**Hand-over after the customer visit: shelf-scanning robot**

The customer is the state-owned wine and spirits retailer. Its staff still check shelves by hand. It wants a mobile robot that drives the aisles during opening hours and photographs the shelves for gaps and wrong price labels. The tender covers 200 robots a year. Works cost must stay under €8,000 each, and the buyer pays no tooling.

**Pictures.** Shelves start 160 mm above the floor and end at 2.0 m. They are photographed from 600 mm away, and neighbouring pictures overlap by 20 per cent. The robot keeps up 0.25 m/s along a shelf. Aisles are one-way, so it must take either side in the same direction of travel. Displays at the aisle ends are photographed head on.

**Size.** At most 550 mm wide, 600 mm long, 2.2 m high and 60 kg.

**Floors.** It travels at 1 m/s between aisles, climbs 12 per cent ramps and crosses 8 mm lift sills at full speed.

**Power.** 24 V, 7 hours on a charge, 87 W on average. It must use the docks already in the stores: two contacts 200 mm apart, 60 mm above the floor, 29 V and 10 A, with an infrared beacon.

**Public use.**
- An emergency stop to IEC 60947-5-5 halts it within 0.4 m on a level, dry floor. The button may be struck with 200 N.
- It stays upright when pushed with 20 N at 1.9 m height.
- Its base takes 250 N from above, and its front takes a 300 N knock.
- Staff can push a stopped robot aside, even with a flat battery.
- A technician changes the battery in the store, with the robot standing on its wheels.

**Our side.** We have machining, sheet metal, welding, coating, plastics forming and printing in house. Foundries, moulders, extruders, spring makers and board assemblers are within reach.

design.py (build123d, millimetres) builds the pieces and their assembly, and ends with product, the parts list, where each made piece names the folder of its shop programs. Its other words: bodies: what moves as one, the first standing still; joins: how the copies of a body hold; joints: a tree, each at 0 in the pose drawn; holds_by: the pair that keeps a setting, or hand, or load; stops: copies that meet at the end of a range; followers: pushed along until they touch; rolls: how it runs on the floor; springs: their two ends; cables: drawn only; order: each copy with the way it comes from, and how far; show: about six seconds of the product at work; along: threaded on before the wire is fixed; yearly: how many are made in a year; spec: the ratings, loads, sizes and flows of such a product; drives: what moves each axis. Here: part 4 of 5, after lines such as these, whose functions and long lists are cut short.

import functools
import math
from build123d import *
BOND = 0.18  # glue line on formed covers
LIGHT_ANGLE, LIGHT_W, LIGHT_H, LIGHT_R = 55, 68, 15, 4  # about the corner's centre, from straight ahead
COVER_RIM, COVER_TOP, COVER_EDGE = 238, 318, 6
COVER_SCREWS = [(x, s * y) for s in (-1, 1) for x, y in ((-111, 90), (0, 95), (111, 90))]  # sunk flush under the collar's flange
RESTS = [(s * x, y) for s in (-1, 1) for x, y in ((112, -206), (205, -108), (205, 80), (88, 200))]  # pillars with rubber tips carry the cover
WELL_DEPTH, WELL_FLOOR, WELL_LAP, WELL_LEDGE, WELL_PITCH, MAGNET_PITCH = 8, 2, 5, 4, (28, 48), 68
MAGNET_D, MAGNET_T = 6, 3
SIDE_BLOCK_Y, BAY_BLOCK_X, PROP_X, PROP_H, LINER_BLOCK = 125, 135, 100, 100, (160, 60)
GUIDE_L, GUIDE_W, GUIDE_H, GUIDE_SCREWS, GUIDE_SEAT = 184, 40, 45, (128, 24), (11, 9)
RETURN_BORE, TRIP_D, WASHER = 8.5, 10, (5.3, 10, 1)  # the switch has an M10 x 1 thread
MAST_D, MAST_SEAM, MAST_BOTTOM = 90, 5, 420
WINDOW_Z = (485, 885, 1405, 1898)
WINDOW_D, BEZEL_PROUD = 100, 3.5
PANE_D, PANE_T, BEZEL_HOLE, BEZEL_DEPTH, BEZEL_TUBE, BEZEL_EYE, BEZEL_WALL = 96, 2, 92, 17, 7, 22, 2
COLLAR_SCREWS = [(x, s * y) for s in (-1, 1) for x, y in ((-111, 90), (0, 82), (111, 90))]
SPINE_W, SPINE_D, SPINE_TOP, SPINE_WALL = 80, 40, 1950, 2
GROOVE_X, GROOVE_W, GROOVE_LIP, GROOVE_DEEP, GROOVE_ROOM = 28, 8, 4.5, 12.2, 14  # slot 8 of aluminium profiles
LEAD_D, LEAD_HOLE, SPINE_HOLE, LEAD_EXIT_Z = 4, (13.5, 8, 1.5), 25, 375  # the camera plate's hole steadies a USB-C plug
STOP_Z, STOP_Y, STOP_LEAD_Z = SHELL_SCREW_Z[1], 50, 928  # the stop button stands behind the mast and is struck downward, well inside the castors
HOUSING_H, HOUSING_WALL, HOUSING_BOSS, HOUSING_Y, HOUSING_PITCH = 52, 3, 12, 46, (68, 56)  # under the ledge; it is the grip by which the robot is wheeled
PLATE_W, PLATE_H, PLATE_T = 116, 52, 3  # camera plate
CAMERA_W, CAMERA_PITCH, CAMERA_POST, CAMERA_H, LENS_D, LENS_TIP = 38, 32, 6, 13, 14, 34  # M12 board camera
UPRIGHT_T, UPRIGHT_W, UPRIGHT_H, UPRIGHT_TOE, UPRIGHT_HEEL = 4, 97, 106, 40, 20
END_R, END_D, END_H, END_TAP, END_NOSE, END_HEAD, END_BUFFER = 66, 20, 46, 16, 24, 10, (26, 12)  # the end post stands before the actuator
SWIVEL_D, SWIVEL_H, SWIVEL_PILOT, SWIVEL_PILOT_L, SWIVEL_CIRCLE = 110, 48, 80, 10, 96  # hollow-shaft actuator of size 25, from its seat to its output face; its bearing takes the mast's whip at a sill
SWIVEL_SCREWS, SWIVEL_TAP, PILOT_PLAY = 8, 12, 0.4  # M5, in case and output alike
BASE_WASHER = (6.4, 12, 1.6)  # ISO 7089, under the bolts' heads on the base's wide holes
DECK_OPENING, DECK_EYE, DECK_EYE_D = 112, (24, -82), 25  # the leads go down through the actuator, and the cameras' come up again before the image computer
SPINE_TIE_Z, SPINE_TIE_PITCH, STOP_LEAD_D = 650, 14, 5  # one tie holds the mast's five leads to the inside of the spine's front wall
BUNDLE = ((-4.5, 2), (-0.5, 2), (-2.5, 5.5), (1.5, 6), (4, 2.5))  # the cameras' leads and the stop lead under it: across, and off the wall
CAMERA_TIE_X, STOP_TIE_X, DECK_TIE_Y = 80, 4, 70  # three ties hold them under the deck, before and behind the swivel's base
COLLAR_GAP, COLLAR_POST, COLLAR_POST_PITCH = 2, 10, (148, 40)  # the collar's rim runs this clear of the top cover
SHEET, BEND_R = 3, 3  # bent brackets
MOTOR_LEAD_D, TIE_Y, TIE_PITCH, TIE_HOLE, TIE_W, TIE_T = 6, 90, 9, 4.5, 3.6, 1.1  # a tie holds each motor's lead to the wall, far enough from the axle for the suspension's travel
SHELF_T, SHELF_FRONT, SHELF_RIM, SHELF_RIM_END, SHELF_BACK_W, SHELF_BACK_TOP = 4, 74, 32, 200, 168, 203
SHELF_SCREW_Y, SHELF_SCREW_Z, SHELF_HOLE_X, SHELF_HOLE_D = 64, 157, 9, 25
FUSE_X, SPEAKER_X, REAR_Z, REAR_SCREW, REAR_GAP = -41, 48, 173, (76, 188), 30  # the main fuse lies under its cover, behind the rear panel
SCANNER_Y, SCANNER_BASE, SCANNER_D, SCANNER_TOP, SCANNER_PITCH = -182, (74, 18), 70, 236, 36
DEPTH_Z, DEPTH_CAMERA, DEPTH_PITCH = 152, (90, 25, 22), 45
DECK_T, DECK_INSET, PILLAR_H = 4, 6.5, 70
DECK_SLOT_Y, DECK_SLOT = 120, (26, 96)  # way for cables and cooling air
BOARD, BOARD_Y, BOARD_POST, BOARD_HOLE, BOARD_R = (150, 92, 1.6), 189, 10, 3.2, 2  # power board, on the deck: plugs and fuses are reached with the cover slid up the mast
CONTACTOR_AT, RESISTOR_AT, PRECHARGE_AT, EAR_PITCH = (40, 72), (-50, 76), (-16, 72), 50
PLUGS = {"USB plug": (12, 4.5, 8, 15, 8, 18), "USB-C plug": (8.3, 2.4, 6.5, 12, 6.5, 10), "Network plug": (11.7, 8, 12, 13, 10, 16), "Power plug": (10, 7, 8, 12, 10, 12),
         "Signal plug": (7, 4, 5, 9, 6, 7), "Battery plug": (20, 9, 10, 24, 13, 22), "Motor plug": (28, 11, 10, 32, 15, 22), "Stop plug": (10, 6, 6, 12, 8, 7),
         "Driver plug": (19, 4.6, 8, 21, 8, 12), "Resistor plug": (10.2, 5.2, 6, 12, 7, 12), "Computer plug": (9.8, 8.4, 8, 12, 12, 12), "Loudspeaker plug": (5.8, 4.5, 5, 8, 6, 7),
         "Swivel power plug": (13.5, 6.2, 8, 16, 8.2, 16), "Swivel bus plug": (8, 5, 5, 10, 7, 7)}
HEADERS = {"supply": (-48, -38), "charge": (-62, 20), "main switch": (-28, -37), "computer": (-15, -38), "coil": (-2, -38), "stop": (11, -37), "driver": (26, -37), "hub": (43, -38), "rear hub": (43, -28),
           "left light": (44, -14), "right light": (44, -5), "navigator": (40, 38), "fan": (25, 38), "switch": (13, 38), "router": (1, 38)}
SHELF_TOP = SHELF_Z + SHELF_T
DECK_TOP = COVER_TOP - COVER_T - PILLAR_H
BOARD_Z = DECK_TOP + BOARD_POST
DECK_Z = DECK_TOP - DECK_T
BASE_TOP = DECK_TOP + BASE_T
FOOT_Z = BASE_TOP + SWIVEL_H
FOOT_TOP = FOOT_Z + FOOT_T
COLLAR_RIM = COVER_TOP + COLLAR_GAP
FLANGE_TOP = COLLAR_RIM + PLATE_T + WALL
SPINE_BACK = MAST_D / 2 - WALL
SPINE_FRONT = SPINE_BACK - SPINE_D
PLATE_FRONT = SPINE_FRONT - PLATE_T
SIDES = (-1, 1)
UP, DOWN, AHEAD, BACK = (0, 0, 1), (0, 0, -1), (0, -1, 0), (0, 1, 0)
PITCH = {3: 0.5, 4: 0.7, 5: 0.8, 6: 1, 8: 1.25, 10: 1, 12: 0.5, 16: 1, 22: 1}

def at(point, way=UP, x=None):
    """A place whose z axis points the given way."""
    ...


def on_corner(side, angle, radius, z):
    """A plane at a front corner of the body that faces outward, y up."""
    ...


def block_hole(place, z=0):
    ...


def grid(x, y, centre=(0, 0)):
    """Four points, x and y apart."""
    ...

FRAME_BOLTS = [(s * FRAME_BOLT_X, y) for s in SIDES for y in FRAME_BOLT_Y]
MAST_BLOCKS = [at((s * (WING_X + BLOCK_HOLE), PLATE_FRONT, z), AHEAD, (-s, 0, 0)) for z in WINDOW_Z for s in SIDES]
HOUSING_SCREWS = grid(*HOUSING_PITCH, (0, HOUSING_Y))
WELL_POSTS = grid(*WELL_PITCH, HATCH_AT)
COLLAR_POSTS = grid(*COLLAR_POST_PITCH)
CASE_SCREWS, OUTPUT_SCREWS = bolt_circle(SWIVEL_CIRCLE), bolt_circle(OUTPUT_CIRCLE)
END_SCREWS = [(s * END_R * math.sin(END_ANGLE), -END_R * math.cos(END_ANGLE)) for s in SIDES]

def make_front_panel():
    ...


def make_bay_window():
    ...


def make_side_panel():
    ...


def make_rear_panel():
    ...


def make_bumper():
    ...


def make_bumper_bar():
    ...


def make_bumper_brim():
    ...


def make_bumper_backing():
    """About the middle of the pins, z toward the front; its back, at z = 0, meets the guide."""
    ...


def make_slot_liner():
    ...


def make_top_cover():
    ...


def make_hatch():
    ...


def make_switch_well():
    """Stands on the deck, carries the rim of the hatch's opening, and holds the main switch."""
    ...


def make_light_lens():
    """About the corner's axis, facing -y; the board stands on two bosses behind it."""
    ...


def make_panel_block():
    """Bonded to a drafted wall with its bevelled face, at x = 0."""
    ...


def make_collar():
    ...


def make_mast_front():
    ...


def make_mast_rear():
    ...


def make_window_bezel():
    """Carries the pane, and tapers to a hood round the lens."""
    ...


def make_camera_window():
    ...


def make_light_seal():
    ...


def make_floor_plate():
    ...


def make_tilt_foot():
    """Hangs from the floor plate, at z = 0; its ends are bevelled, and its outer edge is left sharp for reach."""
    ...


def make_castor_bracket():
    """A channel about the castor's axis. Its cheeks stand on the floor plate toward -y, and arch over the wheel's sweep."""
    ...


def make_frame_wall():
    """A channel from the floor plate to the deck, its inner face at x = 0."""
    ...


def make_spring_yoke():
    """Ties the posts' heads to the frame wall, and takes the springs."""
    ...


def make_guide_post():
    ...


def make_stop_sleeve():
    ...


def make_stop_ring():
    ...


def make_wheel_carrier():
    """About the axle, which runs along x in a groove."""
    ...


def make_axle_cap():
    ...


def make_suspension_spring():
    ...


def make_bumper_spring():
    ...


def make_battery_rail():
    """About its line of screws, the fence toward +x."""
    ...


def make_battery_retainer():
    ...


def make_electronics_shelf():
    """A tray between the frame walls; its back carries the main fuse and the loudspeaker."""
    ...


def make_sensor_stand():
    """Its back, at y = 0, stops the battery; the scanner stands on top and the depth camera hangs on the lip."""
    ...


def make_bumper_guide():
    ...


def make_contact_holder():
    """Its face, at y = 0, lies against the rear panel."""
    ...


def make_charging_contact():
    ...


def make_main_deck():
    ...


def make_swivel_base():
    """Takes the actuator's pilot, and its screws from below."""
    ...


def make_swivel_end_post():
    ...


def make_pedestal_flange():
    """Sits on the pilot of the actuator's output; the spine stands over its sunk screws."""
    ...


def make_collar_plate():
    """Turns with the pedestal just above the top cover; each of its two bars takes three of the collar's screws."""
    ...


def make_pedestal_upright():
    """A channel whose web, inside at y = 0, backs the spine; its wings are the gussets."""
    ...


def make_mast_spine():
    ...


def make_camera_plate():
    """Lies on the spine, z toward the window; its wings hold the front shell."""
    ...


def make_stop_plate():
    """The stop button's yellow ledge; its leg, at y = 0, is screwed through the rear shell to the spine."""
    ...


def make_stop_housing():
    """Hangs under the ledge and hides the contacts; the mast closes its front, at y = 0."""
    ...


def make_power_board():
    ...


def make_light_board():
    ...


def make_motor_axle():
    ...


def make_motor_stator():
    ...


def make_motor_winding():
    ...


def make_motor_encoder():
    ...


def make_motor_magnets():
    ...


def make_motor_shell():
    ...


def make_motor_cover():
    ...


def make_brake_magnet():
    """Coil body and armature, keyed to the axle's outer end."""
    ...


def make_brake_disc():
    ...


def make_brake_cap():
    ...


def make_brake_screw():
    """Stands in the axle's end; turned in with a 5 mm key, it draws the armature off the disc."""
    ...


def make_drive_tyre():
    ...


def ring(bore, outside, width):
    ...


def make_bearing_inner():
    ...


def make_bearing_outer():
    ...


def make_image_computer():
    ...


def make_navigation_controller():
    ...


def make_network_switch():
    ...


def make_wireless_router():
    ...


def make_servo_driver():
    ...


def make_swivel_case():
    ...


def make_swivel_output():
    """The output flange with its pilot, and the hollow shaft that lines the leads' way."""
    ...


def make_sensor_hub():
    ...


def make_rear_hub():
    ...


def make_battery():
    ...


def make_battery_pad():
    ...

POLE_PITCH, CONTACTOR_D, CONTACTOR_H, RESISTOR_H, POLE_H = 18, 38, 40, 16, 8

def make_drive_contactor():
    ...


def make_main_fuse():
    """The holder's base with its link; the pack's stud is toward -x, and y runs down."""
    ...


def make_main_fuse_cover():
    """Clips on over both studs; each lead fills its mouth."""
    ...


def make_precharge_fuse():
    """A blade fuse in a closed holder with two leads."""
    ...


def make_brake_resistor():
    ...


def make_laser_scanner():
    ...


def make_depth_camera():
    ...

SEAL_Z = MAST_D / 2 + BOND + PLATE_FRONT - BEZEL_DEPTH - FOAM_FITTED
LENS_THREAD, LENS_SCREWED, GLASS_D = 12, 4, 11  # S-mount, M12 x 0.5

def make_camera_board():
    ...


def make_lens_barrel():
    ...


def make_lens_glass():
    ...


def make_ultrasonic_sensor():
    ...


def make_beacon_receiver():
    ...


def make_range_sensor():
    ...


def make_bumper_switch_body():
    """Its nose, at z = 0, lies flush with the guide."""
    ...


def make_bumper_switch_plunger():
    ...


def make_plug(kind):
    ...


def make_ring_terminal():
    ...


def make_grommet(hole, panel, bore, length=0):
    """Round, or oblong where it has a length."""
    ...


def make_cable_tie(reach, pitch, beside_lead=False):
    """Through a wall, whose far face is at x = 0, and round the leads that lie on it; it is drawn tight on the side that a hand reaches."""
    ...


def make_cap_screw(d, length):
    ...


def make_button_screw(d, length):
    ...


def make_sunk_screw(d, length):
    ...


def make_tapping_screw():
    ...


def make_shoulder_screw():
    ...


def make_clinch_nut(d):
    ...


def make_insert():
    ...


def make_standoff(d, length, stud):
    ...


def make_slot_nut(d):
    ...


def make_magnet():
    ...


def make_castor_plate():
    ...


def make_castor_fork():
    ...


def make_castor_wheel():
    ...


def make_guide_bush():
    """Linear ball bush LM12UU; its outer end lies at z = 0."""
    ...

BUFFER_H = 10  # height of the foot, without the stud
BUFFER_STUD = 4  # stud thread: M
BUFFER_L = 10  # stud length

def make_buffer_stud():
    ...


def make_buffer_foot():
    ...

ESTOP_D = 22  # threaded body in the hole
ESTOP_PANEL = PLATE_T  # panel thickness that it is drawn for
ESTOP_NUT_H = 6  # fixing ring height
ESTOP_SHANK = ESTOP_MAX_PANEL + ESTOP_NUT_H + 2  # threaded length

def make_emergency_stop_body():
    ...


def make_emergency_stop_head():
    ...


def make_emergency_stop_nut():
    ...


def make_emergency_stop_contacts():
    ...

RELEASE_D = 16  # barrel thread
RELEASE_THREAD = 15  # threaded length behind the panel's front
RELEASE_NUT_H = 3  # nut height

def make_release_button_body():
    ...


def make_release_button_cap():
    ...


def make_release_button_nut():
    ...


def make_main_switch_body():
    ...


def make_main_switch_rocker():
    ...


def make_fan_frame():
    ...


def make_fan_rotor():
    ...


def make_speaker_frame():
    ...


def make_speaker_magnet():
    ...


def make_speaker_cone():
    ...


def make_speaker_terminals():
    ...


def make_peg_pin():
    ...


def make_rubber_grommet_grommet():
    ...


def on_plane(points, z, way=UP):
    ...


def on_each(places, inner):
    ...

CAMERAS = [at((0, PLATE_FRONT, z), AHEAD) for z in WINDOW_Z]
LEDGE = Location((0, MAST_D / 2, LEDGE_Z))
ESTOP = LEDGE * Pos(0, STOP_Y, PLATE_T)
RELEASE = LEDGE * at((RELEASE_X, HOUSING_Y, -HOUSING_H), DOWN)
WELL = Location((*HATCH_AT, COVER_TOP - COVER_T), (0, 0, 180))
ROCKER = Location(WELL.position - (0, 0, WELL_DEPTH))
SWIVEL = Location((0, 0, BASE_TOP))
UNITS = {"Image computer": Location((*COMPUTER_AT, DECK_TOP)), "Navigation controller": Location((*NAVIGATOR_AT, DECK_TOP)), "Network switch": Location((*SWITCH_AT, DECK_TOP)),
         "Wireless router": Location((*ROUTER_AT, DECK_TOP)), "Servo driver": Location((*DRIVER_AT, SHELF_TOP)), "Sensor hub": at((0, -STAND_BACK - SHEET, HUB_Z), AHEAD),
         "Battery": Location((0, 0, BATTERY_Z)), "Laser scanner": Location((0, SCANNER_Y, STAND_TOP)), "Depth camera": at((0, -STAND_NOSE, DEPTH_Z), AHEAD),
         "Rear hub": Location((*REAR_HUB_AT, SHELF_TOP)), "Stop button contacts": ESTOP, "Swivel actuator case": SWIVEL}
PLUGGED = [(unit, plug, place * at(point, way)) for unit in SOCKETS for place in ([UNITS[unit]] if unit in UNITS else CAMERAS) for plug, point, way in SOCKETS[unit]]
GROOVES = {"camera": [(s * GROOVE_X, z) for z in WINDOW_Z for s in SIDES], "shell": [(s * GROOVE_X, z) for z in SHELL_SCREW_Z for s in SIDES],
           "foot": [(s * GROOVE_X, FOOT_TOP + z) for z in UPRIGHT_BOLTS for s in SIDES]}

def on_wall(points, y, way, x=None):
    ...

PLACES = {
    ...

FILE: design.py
    "Cover standoff": on_plane(COVER_SCREWS, DECK_TOP),
    "Cover screw": on_plane(COVER_SCREWS, COVER_TOP),
    "Cover pillar": on_plane(RESTS + WELL_POSTS, DECK_TOP),
    "Pillar tip": on_plane(RESTS, DECK_TOP + PILLAR_H - BUFFER_H, DOWN), "Pillar tip stud": on_plane(RESTS, DECK_TOP + PILLAR_H - BUFFER_H, DOWN),
    "Well screw": on_plane(WELL_POSTS, ROCKER.position.Z),
    "Collar standoff": on_plane(COLLAR_POSTS, FOOT_TOP),
    "Collar plate": [Location((0, 0, COLLAR_RIM))],
    "Collar plate screw, nylon lock patch": on_plane(COLLAR_POSTS, COLLAR_RIM + PLATE_T),
    "Collar screw": on_plane(COLLAR_SCREWS, FLANGE_TOP),
    "Stop button body": [ESTOP], "Stop button head": [ESTOP], "Stop button nut": [ESTOP], "Stop plate": [LEDGE], "Stop housing": [LEDGE],
    "Housing insert": on_each([LEDGE], on_plane(HOUSING_SCREWS, 0)), "Housing screw": on_each([LEDGE], on_plane(HOUSING_SCREWS, PLATE_T)),
    "Release button body": [RELEASE], "Release button cap": [RELEASE], "Release button nut": [RELEASE],
    "Stop plate screw": on_wall([(s * GROOVE_X, STOP_Z) for s in SIDES], MAST_D / 2 + PLATE_T, BACK),
    "Switch well": [WELL], "Hatch": [WELL], "Main switch body": [ROCKER], "Main switch rocker": [ROCKER],
    "Hatch magnet": [WELL * Pos(0, s * MAGNET_PITCH / 2, -k * MAGNET_T) for k in (2, 1) for s in SIDES],
    "Swivel base": [Location((0, 0, DECK_TOP))],
    "Swivel end post": on_plane([(0, -END_R)], BASE_TOP),
    "End post screw, thread lock": on_plane([(0, -END_R)], DECK_TOP, DOWN),
    "Swivel buffer": on_plane([(0, -END_R)], BASE_TOP + END_H - END_BUFFER[1]),
    "Swivel stop screw, thread lock": on_plane(END_SCREWS, FOOT_Z, DOWN),
    "Swivel actuator output": [SWIVEL],
    "Swivel case screw, thread lock": on_plane(CASE_SCREWS, DECK_TOP, DOWN),
    "Swivel output screw, thread lock": on_plane(OUTPUT_SCREWS, FOOT_TOP),
    "Pedestal flange": [Location((0, 0, FOOT_Z))],
    "Pedestal upright": [Location((0, SPINE_BACK, FOOT_TOP))],
    "Pedestal washer": on_plane(FRAME_BOLTS, BASE_TOP),
    "Pedestal bolt, thread lock": on_plane(FRAME_BOLTS, BASE_TOP + BASE_WASHER[2]),
    "Mast spine": [Location((0, SPINE_BACK - SPINE_D / 2, FOOT_TOP))],
    "Spine nut": on_wall(GROOVES["foot"], SPINE_BACK - GROOVE_LIP, BACK, UP),
    "Spine bolt, thread lock": on_wall(GROOVES["foot"], SPINE_BACK + UPRIGHT_T, BACK),
    "Slot nut": on_wall(GROOVES["camera"], SPINE_FRONT + GROOVE_LIP, AHEAD, UP) + on_wall(GROOVES["shell"], SPINE_BACK - GROOVE_LIP, BACK, UP),
    "Mast screw": on_wall(GROOVES["camera"], PLATE_FRONT, AHEAD) + on_wall([(x, z) for x, z in GROOVES["shell"] if z != STOP_Z], MAST_D / 2, BACK),
    "Spine grommet": on_wall([(0, LEAD_EXIT_Z)], SPINE_FRONT, AHEAD) + on_wall([(0, STOP_LEAD_Z)], SPINE_BACK, BACK),
    "Spine lead tie": [at((0, SPINE_FRONT, SPINE_TIE_Z), (1, 0, 0), BACK)],
    "Camera plate": on_each(CAMERAS, [Pos(0, 0, -PLATE_T)]),
    "Camera board": CAMERAS, "Lens barrel": CAMERAS, "Lens glass": CAMERAS,
    "Camera screw": on_each(CAMERAS, on_plane(grid(CAMERA_PITCH, CAMERA_PITCH), -PLATE_T, DOWN)),
    "Light seal": on_each(CAMERAS, [Pos(0, 0, SEAL_Z)]),
    "Wing screw": [at(block_hole(b, -PLATE_T), BACK) for b in MAST_BLOCKS],
    "Window bezel": [at((0, -MAST_D / 2 - BOND, z), AHEAD) for z in WINDOW_Z],
    "Camera window": [at((0, -MAST_D / 2 - BOND - BEZEL_PROUD + PANE_T, z), AHEAD) for z in WINDOW_Z],
}


def copies(name, piece):
    return [place * piece for place in PLACES[name]]


if __name__ == "__main__":
    assembly = Compound(children=[
        *copies("Floor plate", make_floor_plate()),  # Floor plate
        *copies("Castor bracket", make_castor_bracket()),  # Castor bracket
        *copies("Castor plate", make_castor_plate()),  # Castor plate
        *copies("Castor fork", make_castor_fork()),  # Castor fork
        *copies("Castor wheel", make_castor_wheel()),  # Castor wheel
        *copies("Castor screw, thread lock", make_button_screw(5, 8)),  # Castor screw, thread lock
        *copies("Tilt foot", make_tilt_foot()),  # Tilt foot
        *copies("Tilt foot screw, thread lock", make_sunk_screw(4, 16)),  # Tilt foot screw, thread lock
        *copies("Frame wall", make_frame_wall()),  # Frame wall
        *copies("Frame nut", make_clinch_nut(6)),  # Frame nut
        *copies("Sheet nut", make_clinch_nut(5)),  # Sheet nut
        *copies("Floor screw, thread lock", make_button_screw(6, 16)),  # Floor screw, thread lock
        *copies("Gusset screw, thread lock", make_button_screw(4, 10)),  # Gusset screw, thread lock
        *copies("Hub motor axle", make_motor_axle()),  # Hub motor axle
        *copies("Hub motor stator", make_motor_stator()),  # Hub motor stator
        *copies("Hub motor winding", make_motor_winding()),  # Hub motor winding
        *copies("Hub motor encoder", make_motor_encoder()),  # Hub motor encoder
        *copies("Hub motor rotor", make_motor_magnets()),  # Hub motor rotor
        *copies("Hub motor shell", make_motor_shell()),  # Hub motor shell
        *copies("Hub motor cover", make_motor_cover()),  # Hub motor cover
        *copies("Hub brake", make_brake_magnet()),  # Hub brake
        *copies("Hub brake disc", make_brake_disc()),  # Hub brake disc
        *copies("Hub brake cap", make_brake_cap()),  # Hub brake cap
        *copies("Hub brake screw", make_brake_screw()),  # Hub brake screw
        *copies("Drive tyre", make_drive_tyre()),  # Drive tyre
        *copies("Hub bearing inner ring", make_bearing_inner()),  # Hub bearing inner ring
        *copies("Hub bearing outer ring", make_bearing_outer()),  # Hub bearing outer ring
        *copies("Wheel carrier", make_wheel_carrier()),  # Wheel carrier
        *copies("Axle cap", make_axle_cap()),  # Axle cap
        *copies("Axle cap screw, thread lock", make_cap_screw(6, 30)),  # Axle cap screw, thread lock
        *copies("Guide bush", make_guide_bush()),  # Guide bush
        *copies("Guide post", make_guide_post()),  # Guide post
        *copies("Post foot screw, thread lock", make_button_screw(6, 16)),  # Post foot screw, thread lock
        *copies("Stop ring", make_stop_ring()),  # Stop ring
        *copies("Stop sleeve", make_stop_sleeve()),  # Stop sleeve
        *copies("Suspension spring", make_suspension_spring()),  # Suspension spring
        *copies("Spring yoke", make_spring_yoke()),  # Spring yoke
        *copies("Post screw, thread lock", make_button_screw(6, 20)),  # Post screw, thread lock
        *copies("Yoke screw, thread lock", make_button_screw(5, 10)),  # Yoke screw, thread lock
        *copies("Motor lead tie", make_cable_tie(SHEET + MOTOR_LEAD_D, TIE_PITCH, beside_lead=True)),  # Motor lead tie
        *copies("Battery rail", make_battery_rail()),  # Battery rail
        *copies("Rail screw", make_sunk_screw(4, 10)),  # Rail screw
        *copies("Battery", make_battery()),  # Battery
        *copies("Battery pad", make_battery_pad()),  # Battery pad
        *copies("Battery retainer", make_battery_retainer()),  # Battery retainer
        *copies("Sensor stand", make_sensor_stand()),  # Sensor stand
        *copies("Foot screw, thread lock", make_button_screw(5, 8)),  # Foot screw, thread lock
        *copies("Laser scanner", make_laser_scanner()),  # Laser scanner
        *copies("Depth camera", make_depth_camera()),  # Depth camera
        *copies("Sensor hub", make_sensor_hub()),  # Sensor hub
        *copies("Hub screw, nylon lock patch", make_button_screw(3, 6)),  # Hub screw, nylon lock patch
        *copies("Sensor screw", make_cap_screw(3, 8)),  # Sensor screw
        *copies("Electronics shelf", make_electronics_shelf()),  # Electronics shelf
        *copies("Shelf screw, thread lock", make_button_screw(5, 10)),  # Shelf screw, thread lock
        *copies("Shelf grommet", make_grommet(SHELF_HOLE_D, SHELF_T, SHELF_HOLE_D - 4)),  # Shelf grommet
        *copies("Servo driver", make_servo_driver()),  # Servo driver
        *copies("Drive contactor", make_drive_contactor()),  # Drive contactor
        *copies("Main fuse", make_main_fuse()),  # Main fuse
        *copies("Main fuse cover", make_main_fuse_cover()),  # Main fuse cover
        *copies("Precharge fuse", make_precharge_fuse()),  # Precharge fuse
        *copies("Brake resistor", make_brake_resistor()),  # Brake resistor
        *copies("Rear hub", make_rear_hub()),  # Rear hub
        *copies("Board standoff", make_standoff(3, BOARD_POST, 6)),  # Board standoff
        *copies("Power board", make_power_board()),  # Power board
        *copies("Board screw", make_button_screw(3, 6)),  # Board screw
        *copies("Fan frame", make_fan_frame()),  # Fan frame
        *copies("Fan rotor", make_fan_rotor()),  # Fan rotor
        *copies("Fan screw", make_cap_screw(4, 20)),  # Fan screw
        *copies("Loudspeaker frame", make_speaker_frame()),  # Loudspeaker frame
        *copies("Loudspeaker magnet", make_speaker_magnet()),  # Loudspeaker magnet
        *copies("Loudspeaker cone", make_speaker_cone()),  # Loudspeaker cone
        *copies("Loudspeaker terminals", make_speaker_terminals()),  # Loudspeaker terminals
        *copies("Loudspeaker screw", make_button_screw(3, 6)),  # Loudspeaker screw
        *copies("Rear standoff", make_standoff(4, REAR_GAP, 8)),  # Rear standoff
        *copies("Contact holder", make_contact_holder()),  # Contact holder
        *copies("Charging contact", make_charging_contact()),  # Charging contact
        *copies("Ring terminal", make_ring_terminal()),  # Ring terminal
        *copies("Contact screw", make_button_screw(4, 10)),  # Contact screw
        *copies("Holder insert", make_insert()),  # Holder insert
        *copies("Beacon receiver", make_beacon_receiver()),  # Beacon receiver
        *copies("Underside screw", make_button_screw(4, 12)),  # Underside screw
        *copies("Bumper", make_bumper()),  # Bumper
        *copies("Bumper bar", make_bumper_bar()),  # Bumper bar
        *copies("Bar insert", make_insert()),  # Bar insert
        *copies("Bumper brim", make_bumper_brim()),  # Bumper brim
        *copies("Bumper backing", make_bumper_backing()),  # Bumper backing
        *copies("Backing screw", make_sunk_screw(4, 16)),  # Backing screw
        *copies("Ultrasonic sensor", make_ultrasonic_sensor()),  # Ultrasonic sensor
        *copies("Range sensor", make_range_sensor()),  # Range sensor
        *copies("Bumper guide", make_bumper_guide()),  # Bumper guide
        *copies("Bumper pin, nylon lock patch", make_shoulder_screw()),  # Bumper pin, nylon lock patch
        *copies("Bumper spring", make_bumper_spring()),  # Bumper spring

        *copies("Bumper switch body", make_bumper_switch_body()),  # Bumper switch body
        *copies("Bumper switch plunger", make_bumper_switch_plunger()),  # Bumper switch plunger
        *copies("Guide washer", ring(*WASHER)),  # Guide washer
        *copies("Guide screw, thread lock", make_cap_screw(5, 16)),  # Guide screw, thread lock
        *copies("Front standoff", make_standoff(4, PROP_H, 6)),  # Front standoff
        *copies("Front panel", make_front_panel()),  # Front panel
        *copies("Bay window", make_bay_window()),  # Bay window
        *copies("Light lens", make_light_lens()),  # Light lens
        *copies("Light board", make_light_board()),  # Light board
        *copies("Light screw", make_tapping_screw()),  # Light screw
        *copies("Front screw", make_cap_screw(4, 20)),  # Front screw
        *copies("Side panel", make_side_panel()),  # Side panel
        *copies("Panel block", make_panel_block()),  # Panel block
        *copies("Block insert", make_insert()),  # Block insert
        *copies("Slot liner", make_slot_liner()),  # Slot liner
        *copies("Liner screw", make_button_screw(4, 10)),  # Liner screw
        *copies("Island screw", make_button_screw(4, 12)),  # Island screw
        *copies("Rear panel", make_rear_panel()),  # Rear panel
        *copies("Rear panel screw", make_button_screw(4, 10)),  # Rear panel screw
        *copies("Main deck", make_main_deck()),  # Main deck
        *copies("Deck screw", make_sunk_screw(3, 8)),  # Deck screw
        *copies("Deck grommet", make_grommet(DECK_SLOT[0], DECK_T, DECK_SLOT[0] - 4, DECK_SLOT[1])),  # Deck grommet
        *copies("Camera lead grommet", make_grommet(DECK_EYE_D, DECK_T, DECK_EYE_D - 4)),  # Camera lead grommet
        *copies("Dowel", make_peg_pin()),  # Dowel
        *copies("Image computer", make_image_computer()),  # Image computer
        *copies("Navigation controller", make_navigation_controller()),  # Navigation controller
        *copies("Network switch", make_network_switch()),  # Network switch
        *copies("Wireless router", make_wireless_router()),  # Wireless router
        *copies("Case screw, nylon lock patch", make_button_screw(4, 8)),  # Case screw, nylon lock patch
        *copies("Unit screw, nylon lock patch", make_button_screw(4, 8)),  # Unit screw, nylon lock patch
        *copies("USB plug", make_plug("USB plug")),  # USB plug
        *copies("USB-C plug", make_plug("USB-C plug")),  # USB-C plug
        *copies("Network plug", make_plug("Network plug")),  # Network plug
        *copies("Power plug", make_plug("Power plug")),  # Power plug
        *copies("Signal plug", make_plug("Signal plug")),  # Signal plug
        *copies("Battery plug", make_plug("Battery plug")),  # Battery plug
        *copies("Motor plug", make_plug("Motor plug")),  # Motor plug
        *copies("Stop plug", make_plug("Stop plug")),  # Stop plug
        *copies("Driver plug", make_plug("Driver plug")),  # Driver plug
        *copies("Resistor plug", make_plug("Resistor plug")),  # Resistor plug
        *copies("Computer plug", make_plug("Computer plug")),  # Computer plug
        *copies("Loudspeaker plug", make_plug("Loudspeaker plug")),  # Loudspeaker plug
        *copies("Swivel power plug", make_plug("Swivel power plug")),  # Swivel power plug
        *copies("Swivel bus plug", make_plug("Swivel bus plug")),  # Swivel bus plug
        *copies("Cover standoff", make_standoff(4, PILLAR_H, 6)),  # Cover standoff
        *copies("Cover pillar", make_standoff(4, PILLAR_H - BUFFER_H, 6)),  # Cover pillar
        *copies("Pillar tip", make_buffer_foot()),  # Pillar tip
        *copies("Pillar tip stud", make_buffer_stud()),  # Pillar tip stud
        *copies("Top cover", make_top_cover()),  # Top cover
        *copies("Cover screw", make_sunk_screw(4, 10)),  # Cover screw
        *copies("Stop plate", make_stop_plate()),  # Stop plate
        *copies("Stop plate screw", make_button_screw(5, 16)),  # Stop plate screw
        *copies("Stop button body", make_emergency_stop_body()),  # Stop button body
        *copies("Stop button head", make_emergency_stop_head()),  # Stop button head
        *copies("Stop button nut", make_emergency_stop_nut()),  # Stop button nut
        *copies("Stop button contacts", make_emergency_stop_contacts()),  # Stop button contacts
        *copies("Stop housing", make_stop_housing()),  # Stop housing
        *copies("Housing insert", make_insert()),  # Housing insert
        *copies("Housing screw", make_button_screw(4, 10)),  # Housing screw
        *copies("Release button body", make_release_button_body()),  # Release button body
        *copies("Release button cap", make_release_button_cap()),  # Release button cap
        *copies("Release button nut", make_release_button_nut()),  # Release button nut
        *copies("Switch well", make_switch_well()),  # Switch well
        *copies("Well screw", make_button_screw(4, 10)),  # Well screw
        *copies("Main switch body", make_main_switch_body()),  # Main switch body
        *copies("Main switch rocker", make_main_switch_rocker()),  # Main switch rocker
        *copies("Hatch", make_hatch()),  # Hatch
        *copies("Hatch magnet", make_magnet()),  # Hatch magnet
        *copies("Swivel base", make_swivel_base()),  # Swivel base
        *copies("Swivel end post", make_swivel_end_post()),  # Swivel end post
        *copies("End post screw, thread lock", make_sunk_screw(8, 25)),  # End post screw, thread lock
        *copies("Swivel buffer", ring(END_D + BOND, *END_BUFFER)),  # Swivel buffer
        *copies("Swivel stop screw, thread lock", make_cap_screw(6, 10)),  # Swivel stop screw, thread lock
        *copies("Swivel actuator case", make_swivel_case()),  # Swivel actuator case
        *copies("Swivel actuator output", make_swivel_output()),  # Swivel actuator output
        *copies("Swivel case screw, thread lock", make_cap_screw(5, 20)),  # Swivel case screw, thread lock
        *copies("Swivel output screw, thread lock", make_sunk_screw(5, 16)),  # Swivel output screw, thread lock
        *copies("Pedestal flange", make_pedestal_flange()),  # Pedestal flange
        *copies("Pedestal upright", make_pedestal_upright()),  # Pedestal upright
        *copies("Pedestal washer", ring(*BASE_WASHER)),  # Pedestal washer
        *copies("Pedestal bolt, thread lock", make_cap_screw(6, 30)),  # Pedestal bolt, thread lock
        *copies("Spine lead tie", make_cable_tie(SPINE_WALL + 2 * LEAD_D, SPINE_TIE_PITCH)),  # Spine lead tie
        *copies("Camera lead tie", make_cable_tie(DECK_T + LEAD_D, TIE_PITCH)),  # Camera lead tie
        *copies("Stop lead tie", make_cable_tie(DECK_T + STOP_LEAD_D, TIE_PITCH)),  # Stop lead tie
        *copies("Mast spine", make_mast_spine()),  # Mast spine
        *copies("Spine grommet", make_rubber_grommet_grommet()),  # Spine grommet
        *copies("Spine nut", make_slot_nut(8)),  # Spine nut
        *copies("Spine bolt, thread lock", make_button_screw(8, 14)),  # Spine bolt, thread lock
        *copies("Slot nut", make_slot_nut(5)),  # Slot nut
        *copies("Mast screw", make_button_screw(5, 12)),  # Mast screw
        *copies("Camera plate", make_camera_plate()),  # Camera plate
        *copies("Camera board", make_camera_board()),  # Camera board
        *copies("Lens barrel", make_lens_barrel()),  # Lens barrel
        *copies("Lens glass", make_lens_glass()),  # Lens glass
        *copies("Camera screw", make_sunk_screw(3, 8)),  # Camera screw
        *copies("Light seal", make_light_seal()),  # Light seal
        *copies("Mast front shell", make_mast_front()),  # Mast front shell
        *copies("Window bezel", make_window_bezel()),  # Window bezel
        *copies("Camera window", make_camera_window()),  # Camera window
        *copies("Wing screw", make_button_screw(4, 10)),  # Wing screw
        *copies("Mast rear shell", make_mast_rear()),  # Mast rear shell
        *copies("Collar standoff", make_standoff(4, COLLAR_POST, 6)),  # Collar standoff
        *copies("Collar plate", make_collar_plate()),  # Collar plate
        *copies("Collar plate screw, nylon lock patch", make_button_screw(4, 8)),  # Collar plate screw, nylon lock patch
        *copies("Collar", make_collar()),  # Collar
        *copies("Collar screw", make_button_screw(4, 6)),  # Collar screw
    ])


def each(name, *numbers):
    """The names of a piece's copies: all of them, or those of these numbers."""
    return [f"{name}-{k}" for k in numbers or range(1, len(PLACES[name]) + 1)]


def nth(name, k, count):
    """The copies that belong to the k-th of several like groups."""
    return each(name, *range(count * (k - 1) + 1, count * k + 1))


def put(names, way=UP, travel=30):
    return {"put": [names] if isinstance(names, str) else names, "from": list(way), "travel": travel}


def facing(names, travel=30):
    """Steps that put screws, nuts and plugs in along their own axes."""
    ways = {}
    for name in names:
        piece, _, k = name.rpartition("-")
        ways.setdefault(tuple(round(v, 5) + 0.0 for v in Plane(PLACES[piece][int(k) - 1]).z_dir), []).append(name)
    return [put(group, way, travel) for way, group in ways.items()]


def built(name, first, *steps, way=UP, travel=100):
    """A group that is put together on the bench, and then fitted."""
    inner = [s for step in steps for s in (step if isinstance(step, list) else [step])]
    return [{"group": name, "steps": [{"put": first if isinstance(first, list) else [first]}, *inner]}, put("@" + name, way, travel)]


def plugs_of(*units):
    return [f"{plug}-{[p for _, p, _ in PLUGGED[:k + 1]].count(plug)}" for k, (unit, plug, _) in enumerate(PLUGGED) if unit in units]


def tail(unit, k=0):
    """Where the lead leaves the k-th plug of a unit."""
    plug, place = [(p, place) for u, p, place in PLUGGED if u == unit][k]
    return (place * Pos(0, 0, PLUGS[plug][5])).position


def header(name, z, dx=0, dy=0):
    """The last stretch of a lead, down from a height into a header of the power board."""
    x, y = HEADERS[name]
    return [(x + dx, BOARD_Y + y + dy, z), (x + dx, BOARD_Y + y + dy, BOARD_Z + 8)]


def riser(x, row, low, high):
    """A lead's way up through the deck's slot, in its front (-1) or rear (1) row."""
    return [(x, DECK_SLOT_Y + 6 * row, z) for z in (low, high)]


def lead(d, colour, *corners, moving=None, bends=1):
    """A cable along straight runs with round bends; moving names the body that its first end is on, with so many of its bends."""
    points = [Vector(c) for c in corners]
    ways = [(b - a).normalized() for a, b in zip(points, points[1:])]
    through = [(points[0], ways[0])]
    for p, before, after in zip(points[1:-1], ways, ways[1:]):
        run = 3.8 * d * math.tan(math.radians(before.get_angle(after)) / 2)
        through += [(p - before * run, before), (p + after * run, after)]
    through.append((points[-1], ways[-1]))
    return {"d": d, "finish": colour + " plastic", "through": [[moving if moving and k <= 2 * bends else "frame", [round(v, 2) for v in p], [round(v, 4) for v in w]] for k, (p, w) in enumerate(through)]}


def twin(d, *corners, apart=None, until=2, body=None):
    """Two single wires side by side, out and back; at the first corners they may lie apart, as their terminals do."""
    shifts = [Vector(apart) if apart and k < until else Vector(1, 1, 1) * 0.4 * d for k in range(len(corners))]
    return [lead(d, colour, *[Vector(c) + shift * s for c, shift in zip(corners, shifts)], moving=body, bends=len(corners)) for s, colour in zip(SIDES, ("black", "red"))]


def level(unit, k, *turns):
    """A lead's run from a plug, at the plug's height."""
    start = tail(unit, k)
    return [start, *[(start.X if x is None else x, start.Y if y is None else y, start.Z) for x, y in turns]]


def down_the_axis(x, y, z, bow, bore_y, low):
    """A lead's way out of the spine, in a free bow, and through the actuator's hollow shaft to below the deck."""
    return [(x, y, z), (x, bow, z), (x, bow, FOOT_TOP + 36), (x, bore_y, FOOT_TOP + 8), (x, bore_y, low)]


def past_the_tie(x, y, k):
    """The k-th lead's way down the spine, from its lane to its place in the bundle and back."""
    across, off = BUNDLE[k]
    return [(x, y, SPINE_TIE_Z + 80), *[(across, SPINE_FRONT + SPINE_WALL + off, SPINE_TIE_Z + z) for z in (10, -10)], (x, y, SPINE_TIE_Z - 80)]


def camera_lead(k, s, port, x, y, row, bow, bore_y, lane, eye):
    """Through the spine's tie, to which the lowest camera's lead first goes up, down the axis, and through a tie under the deck to the image computer."""
    z, tied, turn = WINDOW_Z[k], past_the_tie(s * x, y, k), SPINE_TIE_Z + 100
    start = [(0, y, z), (s * x, y, z - 45), *tied[:2]] if z > SPINE_TIE_Z else [(0, SPINE_BACK - 5, z), (0, SPINE_BACK - 5, turn), (*tied[1][:2], turn)]
    in_mast = [*start, *tied[2:], *[(s * x, y, LEAD_EXIT_Z + 70), (s * 4.7, y, LEAD_EXIT_Z + 35)] * (k > 1), *down_the_axis(s * 4.7, y, LEAD_EXIT_Z + row, bow, bore_y, UNDER_DECK + row)]
    under_deck = [(s * (CAMERA_TIE_X + lane), along - DECK_TIE_Y, DECK_Z - LEAD_D / 2) for along in (40 + lane, -23 - 1.5 * lane)]
    return lead(LEAD_D, "black", tail("Camera board", k), *in_mast, *under_deck, (s * eye, DECK_EYE[1] + row, UNDER_DECK), *level("Image computer", port, (None, DECK_EYE[1] + row))[::-1],
                moving="mast", bends=len(in_mast) - 1)


def pole(k):
    """The top of the contactor's input (1) or output (-1) stud."""
    return Vector(CONTACTOR_AT[0], CONTACTOR_AT[1] + k * POLE_PITCH / 2, SHELF_TOP + CONTACTOR_H + POLE_H)


def above(point, z):
    return (point.X, point.Y, z)


def behind(place, depth):
    return (place * Pos(0, 0, -depth)).position


def made(material, finish, **more):
    return {"material": material, "finish": finish, **more}


def bought(what, material, finish, grams, **more):
    return {"bought": what, "material": material, "finish": finish, "grams": grams, **more}


def thread(d, start, end, male=False, at=(0, 0)):
    return {"male": male, "d": d, "pitch": PITCH[d], "from": [*at, start], "to": [*at, end]}


def standoff(d, length, stud, grams):
    return bought(f"male-female hexagon standoff M{d} x {length} + {stud}, brass", "brass", "nickel", grams, threads=[thread(d, 0, -stud, True), thread(d, length, length - min(length - 2, 12))])


WHITE, BLACK, POWDER, BARE = "#e9e7e2 plastic", "#0c0c0e plastic", "dark grey paint", "aluminium"
STEEL, ALLOY = "mild steel S235", "aluminium 5052-H32"
MADE = {
    **{name: made("ABS", WHITE) for name in ("Front panel", "Side panel", "Rear panel", "Bumper", "Bumper brim", "Top cover", "Hatch", "Collar", "Mast front shell", "Mast rear shell", "Panel block", "Switch well", "Stop housing")},
    **{name: made("ABS", BLACK) for name in ("Slot liner", "Bumper bar", "Window bezel", "Contact holder")},
    **{name: made(STEEL, POWDER) for name in ("Floor plate", "Castor bracket", "Frame wall", "Spring yoke", "Battery retainer", "Pedestal flange", "Pedestal upright")},
    **{name: made(ALLOY, BARE) for name in ("Electronics shelf", "Camera plate", "Bumper backing", "Swivel base", "Collar plate")},
    **{name: made(ALLOY, "black anodised aluminium") for name in ("Main deck", "Sensor stand")},
    **{name: made("aluminium 6061-T6", BARE) for name in ("Wheel carrier", "Axle cap", "Swivel end post")},
    **{name: made("acetal (POM)", BLACK) for name in ("Battery rail", "Bumper guide", "Stop sleeve", "Tilt foot")},
    **{name: made("spring steel", "steel") for name in ("Suspension spring", "Bumper spring")},
    **{name: made("FR4", "green plastic") for name in ("Power board", "Light board")},
    "Bay window": made("PC", BLACK),  # passes the depth camera's infrared
    "Camera window": made("acrylic", "#0c0c0e clear plastic"),  # smoked
    "Light lens": made("resin", "#19d8f5 plastic"),
    "Mast spine": made("aluminium 6063-T6", BARE), "Guide post": made("hardened shaft steel", "steel"), "Charging contact": made("brass C360", "nickel"),
    "Stop ring": made("rubber NBR", "black rubber"), "Light seal": made("foam", "black rubber"), "Stop plate": made(ALLOY, "yellow paint"),
}
STANDARD = {
    "ISO7380 M3x6": ("Board screw", "Loudspeaker screw", "Hub screw, nylon lock patch"), "ISO7380 M4x8": ("Unit screw, nylon lock patch", "Case screw, nylon lock patch", "Collar plate screw, nylon lock patch"), "ISO7380 M4x10": ("Contact screw", "Liner screw", "Rear panel screw", "Wing screw", "Well screw", "Housing screw", "Gusset screw, thread lock"),
    "ISO7380 M4x6": ("Collar screw",), "ISO7380 M4x12": ("Underside screw", "Island screw"), "ISO7380 M5x8": ("Castor screw, thread lock", "Foot screw, thread lock"), "ISO7380 M5x10": ("Yoke screw, thread lock", "Shelf screw, thread lock"),
    "ISO7380 M5x12": ("Mast screw",), "ISO7380 M5x16": ("Stop plate screw",), "ISO7380 M6x20": ("Post screw, thread lock",), "ISO7380 M6x16": ("Post foot screw, thread lock", "Floor screw, thread lock"), "ISO7380 M8x14": ("Spine bolt, thread lock",),
    "ISO4762 M3x8": ("Sensor screw",), "ISO4762 M4x20": ("Fan screw", "Front screw"), "ISO4762 M5x16": ("Guide screw, thread lock",), "ISO4762 M5x20": ("Swivel case screw, thread lock",), "ISO4762 M6x10": ("Swivel stop screw, thread lock",), "ISO4762 M6x30": ("Axle cap screw, thread lock", "Pedestal bolt, thread lock"),
    "ISO10642 M3x8": ("Camera screw", "Deck screw"), "ISO10642 M4x10": ("Rail screw", "Cover screw"), "ISO10642 M4x16": ("Backing screw", "Tilt foot screw, thread lock"), "ISO10642 M5x16": ("Swivel output screw, thread lock",),
    "ISO10642 M8x25": ("End post screw, thread lock",), "TAPPING 2.9x9.5": ("Light screw",),
    "CLINCH M5": ("Sheet nut",), "CLINCH M6": ("Frame nut",), "INSERT M4x8": ("Block insert", "Holder insert", "Bar insert", "Housing insert"), "ISO7089 M5": ("Guide washer",), "ISO7089 M6": ("Pedestal washer",), "MAGNET 6x3": ("Hatch magnet",),
}
HUB_MOTOR = "brushless hub servo motor 6.5 inch, 24 V 160 W, 8 N m, 200 rpm, direct drive, with Hall sensors, 4096-count encoder and spring-applied brake 6 N m, 24 V 16 W, with a release screw, IP65"
SWIVEL_ACTUATOR = ("hollow-shaft servo actuator, size 25 flat strain wave gear 50:1, 17 N m rated and 39 peak, 24 V 50 W, bore 26, crossed-roller output bearing for 129 N m of tilt running and 770 static, "
                   "absolute encoder, spring-applied brake 0.8 N m on the motor, built-in drive with fuse, CAN, logic supply and safe torque off")
CASTOR = "swivel castor, top plate 60 x 60, 65 x 22 soft polyurethane, 100 kg"
CAMERA = "board camera 13 MP, 38 x 38, USB 3, 5 V 1.5 W, with M12 lens holder"
LENS = "M12 lens, 4 mm, f/2.4"
STOP_BUTTON = "emergency stop button for a 22 mm hole, red mushroom of 40 mm, twist release, two NC contacts, 24 V 3 A, with a keyed socket"
RELEASE_BUTTON = "momentary push button for a 16 mm hole, raised, one NO contact, 24 V 3 A"
MAIN_FUSE = "MIDI fuse 40 A 32 V in a holder with M5 studs 30 apart and a clip-on insulating cover"
PILLAR_TIP = "rubber foot with stud 15 x 10, M4 x 10, 9 kg"
MAIN_SWITCH = "round rocker switch, hole 23, on-off, 16 A 250 V"
AXIAL_FAN = "axial fan 60 x 60 x 15, 12 V, 28 m3/h"
LOUDSPEAKER = "full-range loudspeaker 40 x 40 x 18, 8 ohm, 3 W"
TRIP = "plunger switch M10 x 1, opens after 1.5 of its 12 mm travel, 1 NC, 30 V 1 A"
BOUGHT = {
    "Hub motor axle": bought(HUB_MOTOR, "steel", "steel", 150), "Hub motor stator": bought(HUB_MOTOR, "electrical steel", "blackened steel", 700),
    "Hub motor winding": bought(HUB_MOTOR, "copper", "copper", 400), "Hub motor encoder": bought(HUB_MOTOR, "FR4", "green paint", 10),
    "Hub motor rotor": bought(HUB_MOTOR, "neodymium magnets on a steel ring", "nickel", 420), "Hub motor shell": bought(HUB_MOTOR, "aluminium", "black paint", 460),
    "Hub motor cover": bought(HUB_MOTOR, "aluminium", "black paint", 145), "Drive tyre": bought(HUB_MOTOR, "polyurethane", "black rubber", 390),
    "Hub brake": bought(HUB_MOTOR, "steel with a copper coil", "zinc steel", 780), "Hub brake disc": bought(HUB_MOTOR, "steel", "steel", 78), "Hub brake cap": bought(HUB_MOTOR, "aluminium", "black paint", 46),
    "Hub brake screw": bought(HUB_MOTOR, "steel", "zinc steel", 8),
    "Hub bearing inner ring": bought(HUB_MOTOR, "bearing steel", "steel", 13), "Hub bearing outer ring": bought(HUB_MOTOR, "bearing steel", "steel", 26),
    "Castor plate": bought(CASTOR, "zinc steel", "zinc steel", 96), "Castor fork": bought(CASTOR, "zinc steel", "zinc steel", 120), "Castor wheel": bought(CASTOR, "polyurethane", "grey", 65),
    "Swivel actuator case": bought(SWIVEL_ACTUATOR, "aluminium", "black anodised aluminium", 1450, threads=[thread(5, 0, SWIVEL_TAP, at=p) for p in CASE_SCREWS]),
    "Swivel actuator output": bought(SWIVEL_ACTUATOR, "steel", "steel", 350, threads=[thread(5, SWIVEL_H, SWIVEL_H - SWIVEL_TAP, at=p) for p in OUTPUT_SCREWS]),
    "Guide bush": bought("linear ball bush 12 x 21 x 30, sealed, 410 N", "bearing steel", "ground steel", 32),
    "Battery": bought("lithium battery pack 24 V 30 Ah with protection board, fuse and thermistor", "lithium cells in a steel case", "#23407a paint", 6000),
    "Image computer": bought("fanless image computer with GPU module, 9 to 36 V, 25 W", "aluminium", "dark grey paint", 900),
    "Navigation controller": bought("navigation controller with inertial sensor, CAN and audio amplifier, 12 V 8 W", "aluminium", BARE, 300),
    "Network switch": bought("gigabit network switch, 12 V 3 W", "steel", "dark grey paint", 200),
    "Wireless router": bought("wireless router with two stub aerials, 12 V 4 W", "ABS", "grey plastic", 140),
    "Servo driver": bought("dual-channel hub servo driver, 24 V, 15 A rated and 30 A peak a channel, CAN, with logic supply, safe torque off, quick-stop input, two brake outputs of 1 A with a 24 V forced-release input, a 31 V chopper, and a socket that loops CAN, logic supply and safe torque off through", "aluminium", "black paint", 430),
    "Brake resistor": bought("braking resistor 5 ohm, 50 W for a short time, aluminium housed, with leads", "aluminium", BARE, 45),
    "Rear hub": bought("sensor hub for two ultrasonic sensors and two beacon receivers, 5 V 0.5 W", "ABS", "grey plastic", 35),
    "Beacon receiver": bought("infrared receiver for the dock's beacon, 14 mm, 5 V", "PC", "#14142a plastic", 4),
    "Sensor hub": bought("sensor hub for ultrasonic, infrared and switch inputs, 5 V 1 W", "ABS", "grey plastic", 60),
    "Drive contactor": bought("DC contactor 50 A, 24 V 3 W coil", "pa6", "black plastic", 120), "Main fuse": bought(MAIN_FUSE, "pa6", "black plastic", 45), "Main fuse cover": bought(MAIN_FUSE, "pa6", "red plastic", 6),
    "Precharge fuse": bought("blade fuse 1 A 32 V in a capped holder, with a 4 mm2 lead and an M5 ring terminal", "pa6", "black plastic", 18),
    "Laser scanner": bought("planar laser scanner (lidar), 30 m, 5 V 2 W", "PC", BLACK, 190, threads=[thread(3, 0, 7, at=p) for p in grid(SCANNER_PITCH, SCANNER_PITCH)]),
    "Depth camera": bought("stereo depth camera, USB 3, 5 V 3 W", "aluminium", BARE, 75, threads=[thread(3, 0, 7, at=(s * DEPTH_PITCH / 2, 0)) for s in SIDES]),
    "Camera board": bought(CAMERA, "FR4", "green paint", 18, threads=[thread(LENS_THREAD, SEAL_Z, CAMERA_H), *[thread(3, 0, CAMERA_H, at=p) for p in grid(CAMERA_PITCH, CAMERA_PITCH)]]),
    "Lens barrel": bought(LENS, "aluminium", "black anodised aluminium", 3, threads=[thread(LENS_THREAD, SEAL_Z, SEAL_Z - LENS_SCREWED, True)]), "Lens glass": bought(LENS, "glass", "clear", 3),
    "Ultrasonic sensor": bought("ultrasonic sensor 40 kHz, 14 mm, 5 V", "ABS", "#d8d6d0 plastic", 6), "Range sensor": bought("infrared range sensor, 5 V", "PC", "#14142a plastic", 10),
    "Bumper switch body": bought(TRIP, "brass", "nickel", 26, threads=[thread(TRIP_D, 0, -GUIDE_W, True)]), "Bumper switch plunger": bought(TRIP, "acetal", "red plastic", 0.5),
    "Bumper pin, nylon lock patch": bought("shoulder screw 8 x 50, M6, ISO 7379, 12.9", "alloy steel 12.9", "blackened steel", 27, threads=[thread(6, 0, -11, True)]),
    "Stop button body": bought(STOP_BUTTON, "pa6", "black plastic", 14, threads=[thread(ESTOP_D, -ESTOP_SHANK, -0.5, True)]), "Stop button head": bought(STOP_BUTTON, "pa6", "red plastic", 18),
    "Stop button nut": bought(STOP_BUTTON, "pa6", "grey plastic", 2, threads=[thread(ESTOP_D, -ESTOP_PANEL - ESTOP_NUT_H, -ESTOP_PANEL)]), "Stop button contacts": bought(STOP_BUTTON, "pa6", "grey plastic", 28),
    "Release button body": bought(RELEASE_BUTTON, "brass", "nickel", 14, threads=[thread(RELEASE_D, -RELEASE_THREAD, -0.5, True)]), "Release button cap": bought(RELEASE_BUTTON, "pa6", "blue plastic", 0.7),
    "Release button nut": bought(RELEASE_BUTTON, "brass", "nickel", 2, threads=[thread(RELEASE_D, -HOUSING_WALL - RELEASE_NUT_H, -HOUSING_WALL)]),
    "Main switch body": bought(MAIN_SWITCH, "pa6", "black plastic", 6), "Main switch rocker": bought(MAIN_SWITCH, "pc", "black plastic", 2.5),
    "Fan frame": bought(AXIAL_FAN, "pbt, glass-filled", "black plastic", 24.4), "Fan rotor": bought(AXIAL_FAN, "pbt, glass-filled, on a steel ring magnet", "dark grey plastic", 16.8),
    "Loudspeaker frame": bought(LOUDSPEAKER, "zinc steel", "zinc steel", 27), "Loudspeaker magnet": bought(LOUDSPEAKER, "hard ferrite", "black ferrite", 16),
    "Loudspeaker cone": bought(LOUDSPEAKER, "paper", "black paper", 0.8, flexible=True), "Loudspeaker terminals": bought(LOUDSPEAKER, "tinned brass on fibre board", "tin", 0.38),
    "Board standoff": standoff(3, BOARD_POST, 6, 2), "Rear standoff": standoff(4, REAR_GAP, 8, 10), "Cover standoff": standoff(4, PILLAR_H, 6, 24), "Front standoff": standoff(4, PROP_H, 6, 35),
    "Collar standoff": standoff(4, COLLAR_POST, 6, 3.5), "Cover pillar": standoff(4, PILLAR_H - BUFFER_H, 6, 21), "Pillar tip": bought(PILLAR_TIP, "rubber", "black rubber", 1.5),
    "Pillar tip stud": bought(PILLAR_TIP, "zinc steel", "zinc steel", 2.4, threads=[thread(BUFFER_STUD, 0, BUFFER_L, True)]),
    **{name: bought(f"T-slot nut for profile, slot 8, M{d}, drop-in with ball, steel", "mild steel", "zinc steel", grams, threads=[thread(d, 1.2, -6.4)]) for name, d, grams in (("Slot nut", 5, 14.3), ("Spine nut", 8, 12.6))},
    "Shelf grommet": bought("rubber grommet for a 25 mm hole, 25 x 21, 4 mm panel", "rubber", "black rubber", 3, flexible=True), "Deck grommet": bought("oblong rubber grommet 96 x 26, 4 mm panel", "rubber", "black rubber", 7),
    "Swivel buffer": bought("rubber sleeve 20 x 26 x 12, 70 Shore A", "rubber", "black rubber", 3),
    "Camera lead grommet": bought("rubber grommet for a 25 mm hole, 25 x 21, 4 mm panel", "rubber", "black rubber", 3, flexible=True),
    "Spine grommet": bought("rubber grommet for a 25 mm hole, 25 x 19, 2 mm panel", "rubber", "black rubber", 3, flexible=True),
    "Stop plug": bought("keyed plug, 4 poles, 3 A", "pa6", "white plastic", 1),
    "Driver plug": bought("keyed plug, 6 poles in one row, 5 A", "pa6", "black plastic", 3), "Resistor plug": bought("keyed plug XT30, 2 poles, 15 A", "pa6", "yellow plastic", 2),
    "Computer plug": bought("keyed terminal plug, 2 poles, 5.08 mm pitch, 12 A", "pa6", "orange plastic", 4), "Loudspeaker plug": bought("keyed plug, 2 poles, 2 mm pitch", "pa6", "white plastic", 0.5),
    "Swivel power plug": bought("keyed plug XT60, 2 poles, 30 A", "pa6", "yellow plastic", 4), "Swivel bus plug": bought("keyed plug, 6 poles in two rows, 2 mm pitch, 3 A", "pa6", "white plastic", 0.7),
    **{name: bought("cable tie 3.6 x 140, nylon, 180 N", "pa6", "black plastic", 0.4, flexible=True) for name in ("Motor lead tie", "Spine lead tie", "Camera lead tie", "Stop lead tie")},
    "Dowel": bought("grooved pin 6 x 12, round head, steel, ISO 8746", "mild steel", "zinc steel", 4.1),
    "USB-C plug": bought("USB-C plug", "pvc", "black plastic", 2), "Motor plug": bought("keyed hybrid motor plug, 3 poles of 30 A, 2 of 3 A for the brake and 8 for the sensors", "pa6", "black plastic", 20),
    "Battery pad": bought("self-adhesive cellular rubber pad 80 x 20 x 4", "foam", "black rubber", 1.5), "Ring terminal": bought("ring terminal M4, 2.5 mm2", "copper", "tin", 2),
    "USB plug": bought("USB-A plug", "pvc", "black plastic", 4), "Network plug": bought("RJ45 plug with boot", "pc", "blue plastic", 3), "Power plug": bought("keyed power plug, 4 poles, 5 A", "pa6", "green plastic", 3),
    "Signal plug": bought("keyed signal plug, 1.25 mm pitch", "pa6", "white plastic", 0.5), "Battery plug": bought("keyed high-current plug, 40 A", "pa6", "yellow plastic", 14),
}

HANDS = ((1, -1, "left"), (2, 1, "right"))
CORNERS = list(enumerate(("front left", "rear left", "front right", "rear right"), 1))
MOTOR_FIXED = ("Hub motor axle", "Hub motor stator", "Hub motor winding", "Hub motor encoder", "Hub brake", "Hub brake screw")
MOTOR_TURNING = ("Hub motor rotor", "Hub motor shell", "Hub motor cover", "Hub brake disc", "Hub brake cap", "Drive tyre")
LOUDSPEAKER_PARTS = [f"Loudspeaker {part}-1" for part in ("frame", "magnet", "cone", "terminals")]
MAST_PARTS = ("Swivel actuator output", "Swivel output screw, thread lock", "Swivel stop screw, thread lock", "Pedestal flange", "Pedestal upright",
              "Collar standoff", "Collar plate", "Collar plate screw, nylon lock patch", "Collar", "Collar screw",
              "Mast spine", "Spine grommet", "Spine lead tie", "Spine nut", "Spine bolt, thread lock", "Slot nut", "Mast screw", "Mast front shell", "Mast rear shell", "Wing screw", "Window bezel", "Camera window",
              "Camera plate", "Camera board", "Camera screw", "Lens barrel", "Lens glass", "Light seal", "Stop plate", "Stop plate screw", "Stop button body", "Stop button nut", "Stop button contacts",
              "Stop housing", "Housing insert", "Housing screw", "Release button body", "Release button nut")
MAST_BLOCK_NUMBERS = range(13, 21)


def motor_half(k, parts, ring):
    return [f"{part}-{k}" for part in parts] + nth(f"Hub bearing {ring} ring", k, 2)


def wheel_module(k, s, hand):
    """With the carrier on its lower stops the springs stand 6 above the posts; the yoke is laid on them and drawn down by its post screws."""
    posts = (2 * k - 1, 2 * k)
    return [*built(f"{hand} wheel module", f"Wheel carrier-{k}", facing(nth("Guide bush", k, 2) + nth("Guide bush", k + 2, 2), 35),
                   put(motor_half(k, MOTOR_FIXED, "inner") + motor_half(k, MOTOR_TURNING, "outer"), UP, 50), put(f"Axle cap-{k}"), put(nth("Axle cap screw, thread lock", k, 4)),
                   put(each("Guide post", *posts), UP, 100), put(nth("Stop ring", k, 2), UP, 60), put(nth("Stop ring", k + 2, 2), DOWN, 12),
                   put(nth("Stop sleeve", k, 2), UP, 60), put(nth("Suspension spring", k, 2), UP, 80), travel=260),
            put(each("Post foot screw, thread lock", *posts), DOWN), {"put": [f"Spring yoke-{k}"], "path": [[0, 0, 25], [s * 140, 0, 0]]},
            put(nth("Post screw, thread lock", k, 2)), put(nth("Yoke screw, thread lock", k, 2), (s, 0, 0)), {"put": [f"Motor lead tie-{k}"], "in_place": "tied"}]


def blocks(numbers, way):
    """Bonds screw blocks, and sets the inserts of those that have one."""
    return [put(each("Panel block", *numbers), way), *facing([f"Block insert-{n}" for n in numbers if n <= len(PLACES["Block insert"])], 10)]


ORDER = [
    {"put": ["Floor plate-1"]},
    put(each("Castor bracket")),
    *[put([f"Castor {part}-{k}" for part in ("plate", "fork", "wheel")], DOWN, 100) for k, _ in CORNERS], put(each("Castor screw, thread lock"), DOWN, 90),
    put(each("Tilt foot"), DOWN), put(each("Tilt foot screw, thread lock"), DOWN),
    put(each("Battery rail", 1, 2)), put(nth("Rail screw", 1, 4)),
    *built("shelf and walls", "Electronics shelf-1", facing(nth("Sheet nut", 2, 4), 8), put(each("Battery rail", 3, 4), DOWN), put(nth("Rail screw", 2, 4), DOWN), put("Shelf grommet-1", BACK),
           put(LOUDSPEAKER_PARTS, BACK), put(["Main fuse-1", "Main fuse cover-1"], BACK), facing(each("Loudspeaker screw") + each("Rear standoff"), 12),
           put(["Servo driver-1", "Drive contactor-1", "Brake resistor-1", "Precharge fuse-1", "Rear hub-1"], UP, 70), facing(each("Unit screw, nylon lock patch")), facing(plugs_of("Servo driver", "Rear hub")),
           *[built(f"{hand} frame wall", f"Frame wall-{k}", facing(nth("Frame nut", k, 3) + nth("Frame nut", k + 2, 3) + nth("Sheet nut", k, 2), 8), way=(s, 0, 0), travel=30) for k, s, hand in HANDS],
           facing(each("Shelf screw, thread lock"), 15)),
    put(each("Floor screw, thread lock") + each("Gusset screw, thread lock"), DOWN),
    *[step for hand in HANDS for step in wheel_module(*hand)],
    *built("bumper", "Bumper-1", built("bumper bars", "Bumper backing-1", *[built(f"bar {k}", f"Bumper bar-{k}", put(nth("Bar insert", k, 2), BACK), way=AHEAD, travel=20) for k in (1, 2)],
                                       put(each("Backing screw"), BACK), way=BACK, travel=100),
           put("Bumper brim-1"), facing(each("Ultrasonic sensor", 1, 2, 3) + each("Range sensor")), put(each("Bumper spring"), BACK),
           built("bumper guide", "Bumper guide-1", *[put([f"Bumper switch body-{k}", f"Bumper switch plunger-{k}"], BACK, 60) for k in (1, 2)], way=BACK, travel=70), put(each("Bumper pin, nylon lock patch"), BACK, 70)),
    put(each("Guide washer"), UP, 50), put(each("Guide screw, thread lock"), UP, 60), put(each("Front standoff")),
    *built("sensor stand", "Sensor stand-1", put("Battery pad-1", BACK), put("Laser scanner-1"), put("Depth camera-1", AHEAD), facing(each("Sensor screw"), 12), put("Sensor hub-1", AHEAD), facing(each("Hub screw, nylon lock patch"), 12),
           facing(plugs_of("Sensor hub", "Laser scanner", "Depth camera"), 12), travel=240),
    put(each("Foot screw, thread lock", 1, 2)), put("Battery-1", BACK, 400), *built("battery retainer", "Battery retainer-1", put("Battery pad-2", AHEAD), way=BACK, travel=140),
    put(each("Foot screw, thread lock", 3, 4)),
    *[step for k, s, hand in HANDS for step in built(f"{hand} charging contact", f"Contact holder-{k}",
                                                      facing(nth("Holder insert", k, 2) + [f"Holder insert-{4 + k}", f"Charging contact-{k}", f"Ultrasonic sensor-{3 + k}", f"Beacon receiver-{k}"], 22),
                                                      put(f"Ring terminal-{k}", AHEAD), put(f"Contact screw-{k}", AHEAD), way=BACK, travel=40)],
    put(nth("Underside screw", 1, 4), DOWN),
    *built("front panel", "Front panel-1", put("Bay window-1", BACK, 80),
           *[built(f"{hand} light", f"Light lens-{k}", put(f"Light board-{k}", -on_corner(s, LIGHT_ANGLE, 0, 0).z_dir), facing(nth("Light screw", k, 2), 12),
                   way=-on_corner(s, LIGHT_ANGLE, 0, 0).z_dir, travel=40) for k, s, hand in HANDS], blocks((9, 10, 21, 22), BACK), way=AHEAD),
    put(each("Front screw")),
    *[step for k, s, hand in HANDS for step in built(f"{hand} side panel", f"Side panel-{k}", blocks((2 * k - 1, 2 * k, 2 * k + 3, 2 * k + 4), (-s, 0, 0)), way=(s, 0, 0), travel=50)],
    put(nth("Underside screw", 2, 4), DOWN),

    *built("slot liner", "Slot liner-1", put(each("Panel block", 11, 12), DOWN, 45), put(each("Block insert", 11, 12), DOWN, 50), travel=50), put(each("Liner screw")),
    *built("main deck", "Main deck-1", put(each("Dowel"), DOWN), put(each("Deck grommet") + each("Camera lead grommet")), put([f"{unit}-1" for unit in list(UNITS)[:4]]), put(each("Case screw, nylon lock patch")),
           put(["Fan frame-1", "Fan rotor-1"]), put(each("Fan screw")), put(each("Board standoff")), put("Power board-1", UP, 60), put(each("Board screw")),
           put(each("Cover standoff") + each("Cover pillar")), put(each("Pillar tip") + each("Pillar tip stud")),
           built("switch well", "Switch well-1", put(["Main switch body-1", "Main switch rocker-1"], UP, 45), put(each("Hatch magnet", 1, 2)), travel=40), put(each("Well screw"))),
    put(each("Deck screw") + each("Island screw")),
    *built("mast", "Swivel base-1", put(["Swivel actuator case-1", "Swivel actuator output-1"]), put(each("Swivel case screw, thread lock"), DOWN),
           put("Swivel end post-1"), put("End post screw, thread lock-1", DOWN), put("Swivel buffer-1"),
           built("pedestal", "Pedestal flange-1", put("Pedestal upright-1"), put(each("Swivel stop screw, thread lock"), DOWN), travel=30),
           put(each("Swivel output screw, thread lock"), UP, 130), put(each("Collar standoff")),
           built("spine", "Mast spine-1", facing(each("Spine grommet")), put(each("Spine nut"), DOWN, 170), put(each("Slot nut"), UP, 1500),
                 *[built(f"camera {k}", f"Camera plate-{k}", put(f"Camera board-{k}", AHEAD), put(nth("Camera screw", k, 4), BACK), put(plugs_of("Camera board")[k - 1], BACK),
                         put([f"Lens barrel-{k}", f"Lens glass-{k}"], AHEAD), put(f"Light seal-{k}", AHEAD), way=AHEAD, travel=30) for k in range(1, 5)],
                 put(nth("Mast screw", 1, 8), AHEAD), {"put": ["Spine lead tie-1"], "in_place": "tied"}, way=AHEAD, travel=120),
           put(each("Spine bolt, thread lock"), BACK)),
